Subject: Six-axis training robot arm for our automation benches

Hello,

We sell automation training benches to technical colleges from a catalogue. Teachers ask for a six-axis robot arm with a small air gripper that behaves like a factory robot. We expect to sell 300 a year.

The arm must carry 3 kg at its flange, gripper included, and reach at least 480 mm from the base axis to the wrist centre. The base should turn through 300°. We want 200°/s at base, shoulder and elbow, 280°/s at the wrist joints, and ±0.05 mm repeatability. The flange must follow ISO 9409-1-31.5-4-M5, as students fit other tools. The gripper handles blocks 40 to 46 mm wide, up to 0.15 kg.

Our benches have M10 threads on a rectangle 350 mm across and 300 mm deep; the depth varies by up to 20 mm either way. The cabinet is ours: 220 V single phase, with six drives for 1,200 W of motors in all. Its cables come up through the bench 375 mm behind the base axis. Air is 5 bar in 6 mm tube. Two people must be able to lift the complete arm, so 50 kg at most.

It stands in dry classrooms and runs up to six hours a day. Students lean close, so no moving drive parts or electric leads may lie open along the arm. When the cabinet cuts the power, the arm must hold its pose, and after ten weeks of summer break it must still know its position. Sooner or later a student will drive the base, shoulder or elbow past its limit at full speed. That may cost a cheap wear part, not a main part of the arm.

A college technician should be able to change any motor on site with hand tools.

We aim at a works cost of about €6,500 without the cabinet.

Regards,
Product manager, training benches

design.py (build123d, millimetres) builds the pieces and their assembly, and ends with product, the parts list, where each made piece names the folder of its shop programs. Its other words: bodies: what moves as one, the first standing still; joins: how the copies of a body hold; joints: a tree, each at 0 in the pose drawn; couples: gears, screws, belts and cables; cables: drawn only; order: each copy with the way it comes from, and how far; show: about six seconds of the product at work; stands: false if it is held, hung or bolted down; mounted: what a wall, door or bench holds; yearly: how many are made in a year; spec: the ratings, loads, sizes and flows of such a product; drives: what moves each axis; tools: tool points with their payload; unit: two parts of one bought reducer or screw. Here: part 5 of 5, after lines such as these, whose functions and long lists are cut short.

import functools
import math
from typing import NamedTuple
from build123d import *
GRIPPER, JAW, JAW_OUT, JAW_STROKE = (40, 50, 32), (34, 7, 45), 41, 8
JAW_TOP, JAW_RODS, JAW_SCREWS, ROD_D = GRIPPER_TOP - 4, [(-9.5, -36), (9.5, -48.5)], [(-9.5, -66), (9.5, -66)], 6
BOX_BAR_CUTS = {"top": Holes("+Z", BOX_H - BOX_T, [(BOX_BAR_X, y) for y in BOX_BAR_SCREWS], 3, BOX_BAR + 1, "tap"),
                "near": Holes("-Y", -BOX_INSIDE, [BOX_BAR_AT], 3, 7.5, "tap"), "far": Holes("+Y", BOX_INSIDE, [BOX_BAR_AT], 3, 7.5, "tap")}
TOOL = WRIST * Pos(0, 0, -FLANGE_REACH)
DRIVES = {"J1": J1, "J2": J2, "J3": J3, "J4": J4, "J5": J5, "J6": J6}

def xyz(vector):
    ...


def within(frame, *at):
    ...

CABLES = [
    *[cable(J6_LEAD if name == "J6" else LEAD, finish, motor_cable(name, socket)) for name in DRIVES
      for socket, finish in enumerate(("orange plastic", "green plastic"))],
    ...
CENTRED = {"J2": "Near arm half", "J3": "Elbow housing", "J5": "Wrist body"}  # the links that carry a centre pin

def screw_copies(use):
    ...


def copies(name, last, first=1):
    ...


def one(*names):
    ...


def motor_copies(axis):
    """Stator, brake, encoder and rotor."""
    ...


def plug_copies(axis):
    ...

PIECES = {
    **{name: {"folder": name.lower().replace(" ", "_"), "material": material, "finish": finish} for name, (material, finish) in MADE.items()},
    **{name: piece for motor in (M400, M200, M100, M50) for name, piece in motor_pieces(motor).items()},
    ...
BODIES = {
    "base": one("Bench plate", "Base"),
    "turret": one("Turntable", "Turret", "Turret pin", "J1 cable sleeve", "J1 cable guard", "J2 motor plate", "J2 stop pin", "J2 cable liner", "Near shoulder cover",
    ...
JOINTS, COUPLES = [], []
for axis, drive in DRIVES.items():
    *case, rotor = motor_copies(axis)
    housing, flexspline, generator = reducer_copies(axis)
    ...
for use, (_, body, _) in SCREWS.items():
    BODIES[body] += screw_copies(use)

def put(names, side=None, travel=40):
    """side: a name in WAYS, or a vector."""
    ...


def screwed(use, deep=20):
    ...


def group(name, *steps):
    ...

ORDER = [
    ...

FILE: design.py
    group("rear box", put("Rear box"), put("Earth stud", "+X"), put("Name plate", "-Y"), put(copies("Board spacer", 2), "-X", 70), screwed("board spacers"),
          put("Battery board", "-X", 70), screwed("board"),
          put([f"Connector {part}-{k}" for part in ("socket", "lever", "hood") for k in (1, 2)], "+X"), screwed("sockets"),
          put("Toothed washer M4-2", "-X", 70), put(copies("Nut M4", 9), "-X", 70), put("Earth terminal-2", "-X", 70), put("Nut M4-10", "-X", 70),
          put(copies("Air union", 2), "-Y"), put(copies("Union nut", 4, 3), "-Y"), put(copies("Union nut", 2), "+Y", 25), put("Grommet", "-Y"),
          {"put": one("Lead tie"), "in_place": "tied"}, put("Box bar", "-X"), *(screwed(f"box bar, {name}") for name in BOX_BAR_CUTS)),
    put(copies("Standoff", 4), "+X"), put("@rear box", "+X", 80), screwed("box"),
    put("Near shoulder cover", "-Y"), screwed("near shoulder cover"), put("Far shoulder cover", "+Y"), screwed("far shoulder cover"),
    put("Arm cover-1", "-Y"), screwed("near arm cover"), put("Arm cover-2", "+Y"), screwed("far arm cover"),
    put("Elbow cap", "+Z", 70), screwed("elbow cap, near"), screwed("elbow cap, far"),
    put("Forearm cover-1", "-Y"), screwed("near forearm cover"), screwed("near forearm cover, front"), put("Forearm cover-2", "+Y"), screwed("far forearm cover"),
    put("Wrist cap", "+Z", 60), screwed("wrist cap"),
    group("coupling", put("Coupling"), put("Flange pin", "+Z")), put("@coupling", "-Z"), screwed("coupling"),
    group("gripper", put(["Gripper body", *copies("Gripper jaw", 2)]), put("Tool plate", "+Z"), screwed("gripper"), put(copies("Speed controller", 2), "-X"),
          put("Tool plate pin", "+Z"), put("Finger-1", "-Z"), screwed("near finger"), put("Finger-2", "-Z"), screwed("far finger")),
    put("@gripper", "-Z"), screwed("shank"),
    group("valve", put(["Valve body", "Valve end", *copies("Valve end screw", 2), "Valve coil"]), put(copies("Outlet fitting", 2), "+Y"), put("Supply fitting", "-Y"),
          put(copies("Silencer", 2), "-Y")),
    put("@valve", "+Z"), screwed("valve"), put("Rating plate", "+Z"),
]

product = {
    "name": "Six-axis training robot arm",
    "yearly": 300,
    "pieces": PIECES,
    "bodies": BODIES,
    # Dowels are m6 in H7 and the bearings' outer rings sit in K7: light drive fits, and shut in at both ends as well. The centre pins are m6 in P7. The flange pin is h6: pressed into the coupling's P7, it slides in the flange's H7.
    "joins": [*([pin, "Bench plate-1", "press"] for pin in copies("Foot pin", 2)), *([pin, "Near arm half-1", "press"] for pin in copies("Arm pin", 2)),
              [*one("Turret pin", "Turntable"), "press"], [*one("Flange pin", "Coupling"), "press"], [*one("J2 bearing outer ring", "Far arm half"), "press"],
              [*one("J3 bearing outer ring", "Elbow housing"), "press"], [*one("J5 bearing outer ring", "Wrist body"), "press"],
              [*one("Tool plate pin", "Tool plate"), "press"], [*one("J2 stop pin", "Turret"), "press"], [*one("J3 stop pin", "Far arm half"), "press"],
              *([f"Centre pin-{k}", f"{link}-1", "press"] for k, link in enumerate(CENTRED.values(), 1)),
              *([buffer, "Stop post-1", "glue"] for buffer in copies("Stop buffer", 2)),
              *([buffer, f"{link}-1", "glue"] for axis, link in (("J2", "Far arm half"), ("J3", "Elbow housing")) for buffer in copies(f"{axis} buffer", 2)),
              *([plug, motor_copies(axis)[1], "snap"] for axis in DRIVES for plug in plug_copies(axis)), [*one("J6 shaft seal", "J6 adapter"), "press"],
              *([*one(f"{axis} cable guard", f"{axis} cable sleeve"), "snap"] for axis in ("J1", "J4")),
              *([*one(f"{axis} cable liner", f"{axis} stub"), "snap"] for axis in ("J2", "J3")),
              [*one("Harness tie", "Harness bush"), "tie"], ["J6 lead tie-1", motor_copies("J6")[1], "tie"],
              [*one("Name plate", "Rear box"), "glue"], [*one("Rating plate", "Bench plate"), "glue"]],
    "joints": JOINTS + [{"name": name, "type": "slide", "on": "flange", "moves": jaw_body, "at": xyz(within(TOOL, 0, 0, JAW_RODS[0][1])), "axis": [0, side, 0],
                         "range": [0, JAW_STROKE]}
                        for name, jaw_body, side in (("grip", "near jaw", 1), ("far jaw", "far jaw", -1))],
    "couples": COUPLES + [{"follows": "far jaw", "drive": "grip", "ratio": 1, "between": ["Gripper jaw-2", "Gripper jaw-1"], "unit": True}],
    "drives": [*({"joint": axis, "by": motor_copies(axis)[::3], "rated": drive.reducer.rated, "peak": drive.reducer.peak, "speed": drive.speed,
                  "brake": True} for axis, drive in DRIVES.items()),
               {"joint": "grip", "by": ["Gripper body-1", "Gripper jaw-1"], "rated": 28, "peak": 34, "speed": 60}],  # both jaws together, at 5 and at 6 bar
    "tools": [{"on": "Tool flange-1", "at": xyz(TOOL.position), "payload_kg": 3}],  # the arm's rating; the small gripper is for training pieces of up to 0.15 kg
    "cables": CABLES,
    "order": ORDER,
    "show": [{"move": {"J1": 50, "J2": -35, "J3": -25, "J5": 60, "J6": 50}, "seconds": 1.2}, {"move": {"grip": JAW_STROKE}, "seconds": 0.4},
             {"move": {"J1": 0, "J2": 15, "J3": 15, "J4": 90, "J5": 40, "J6": 180}, "seconds": 1.3},
             {"move": {"J1": -70, "J2": -50, "J3": -5, "J4": 0, "J5": 55, "J6": -70}, "seconds": 1.6}, {"move": {"grip": 0}, "seconds": 0.4},
             {"move": {"J1": 0, "J2": 0, "J3": 0, "J5": 0, "J6": 0}, "seconds": 1.2}],
    "stands": False,
    "mounted": ["Bench plate-1", *screw_copies("bench")],
    "spec": {"grams": 40700, "volts": 220, "watts": 1200},
}
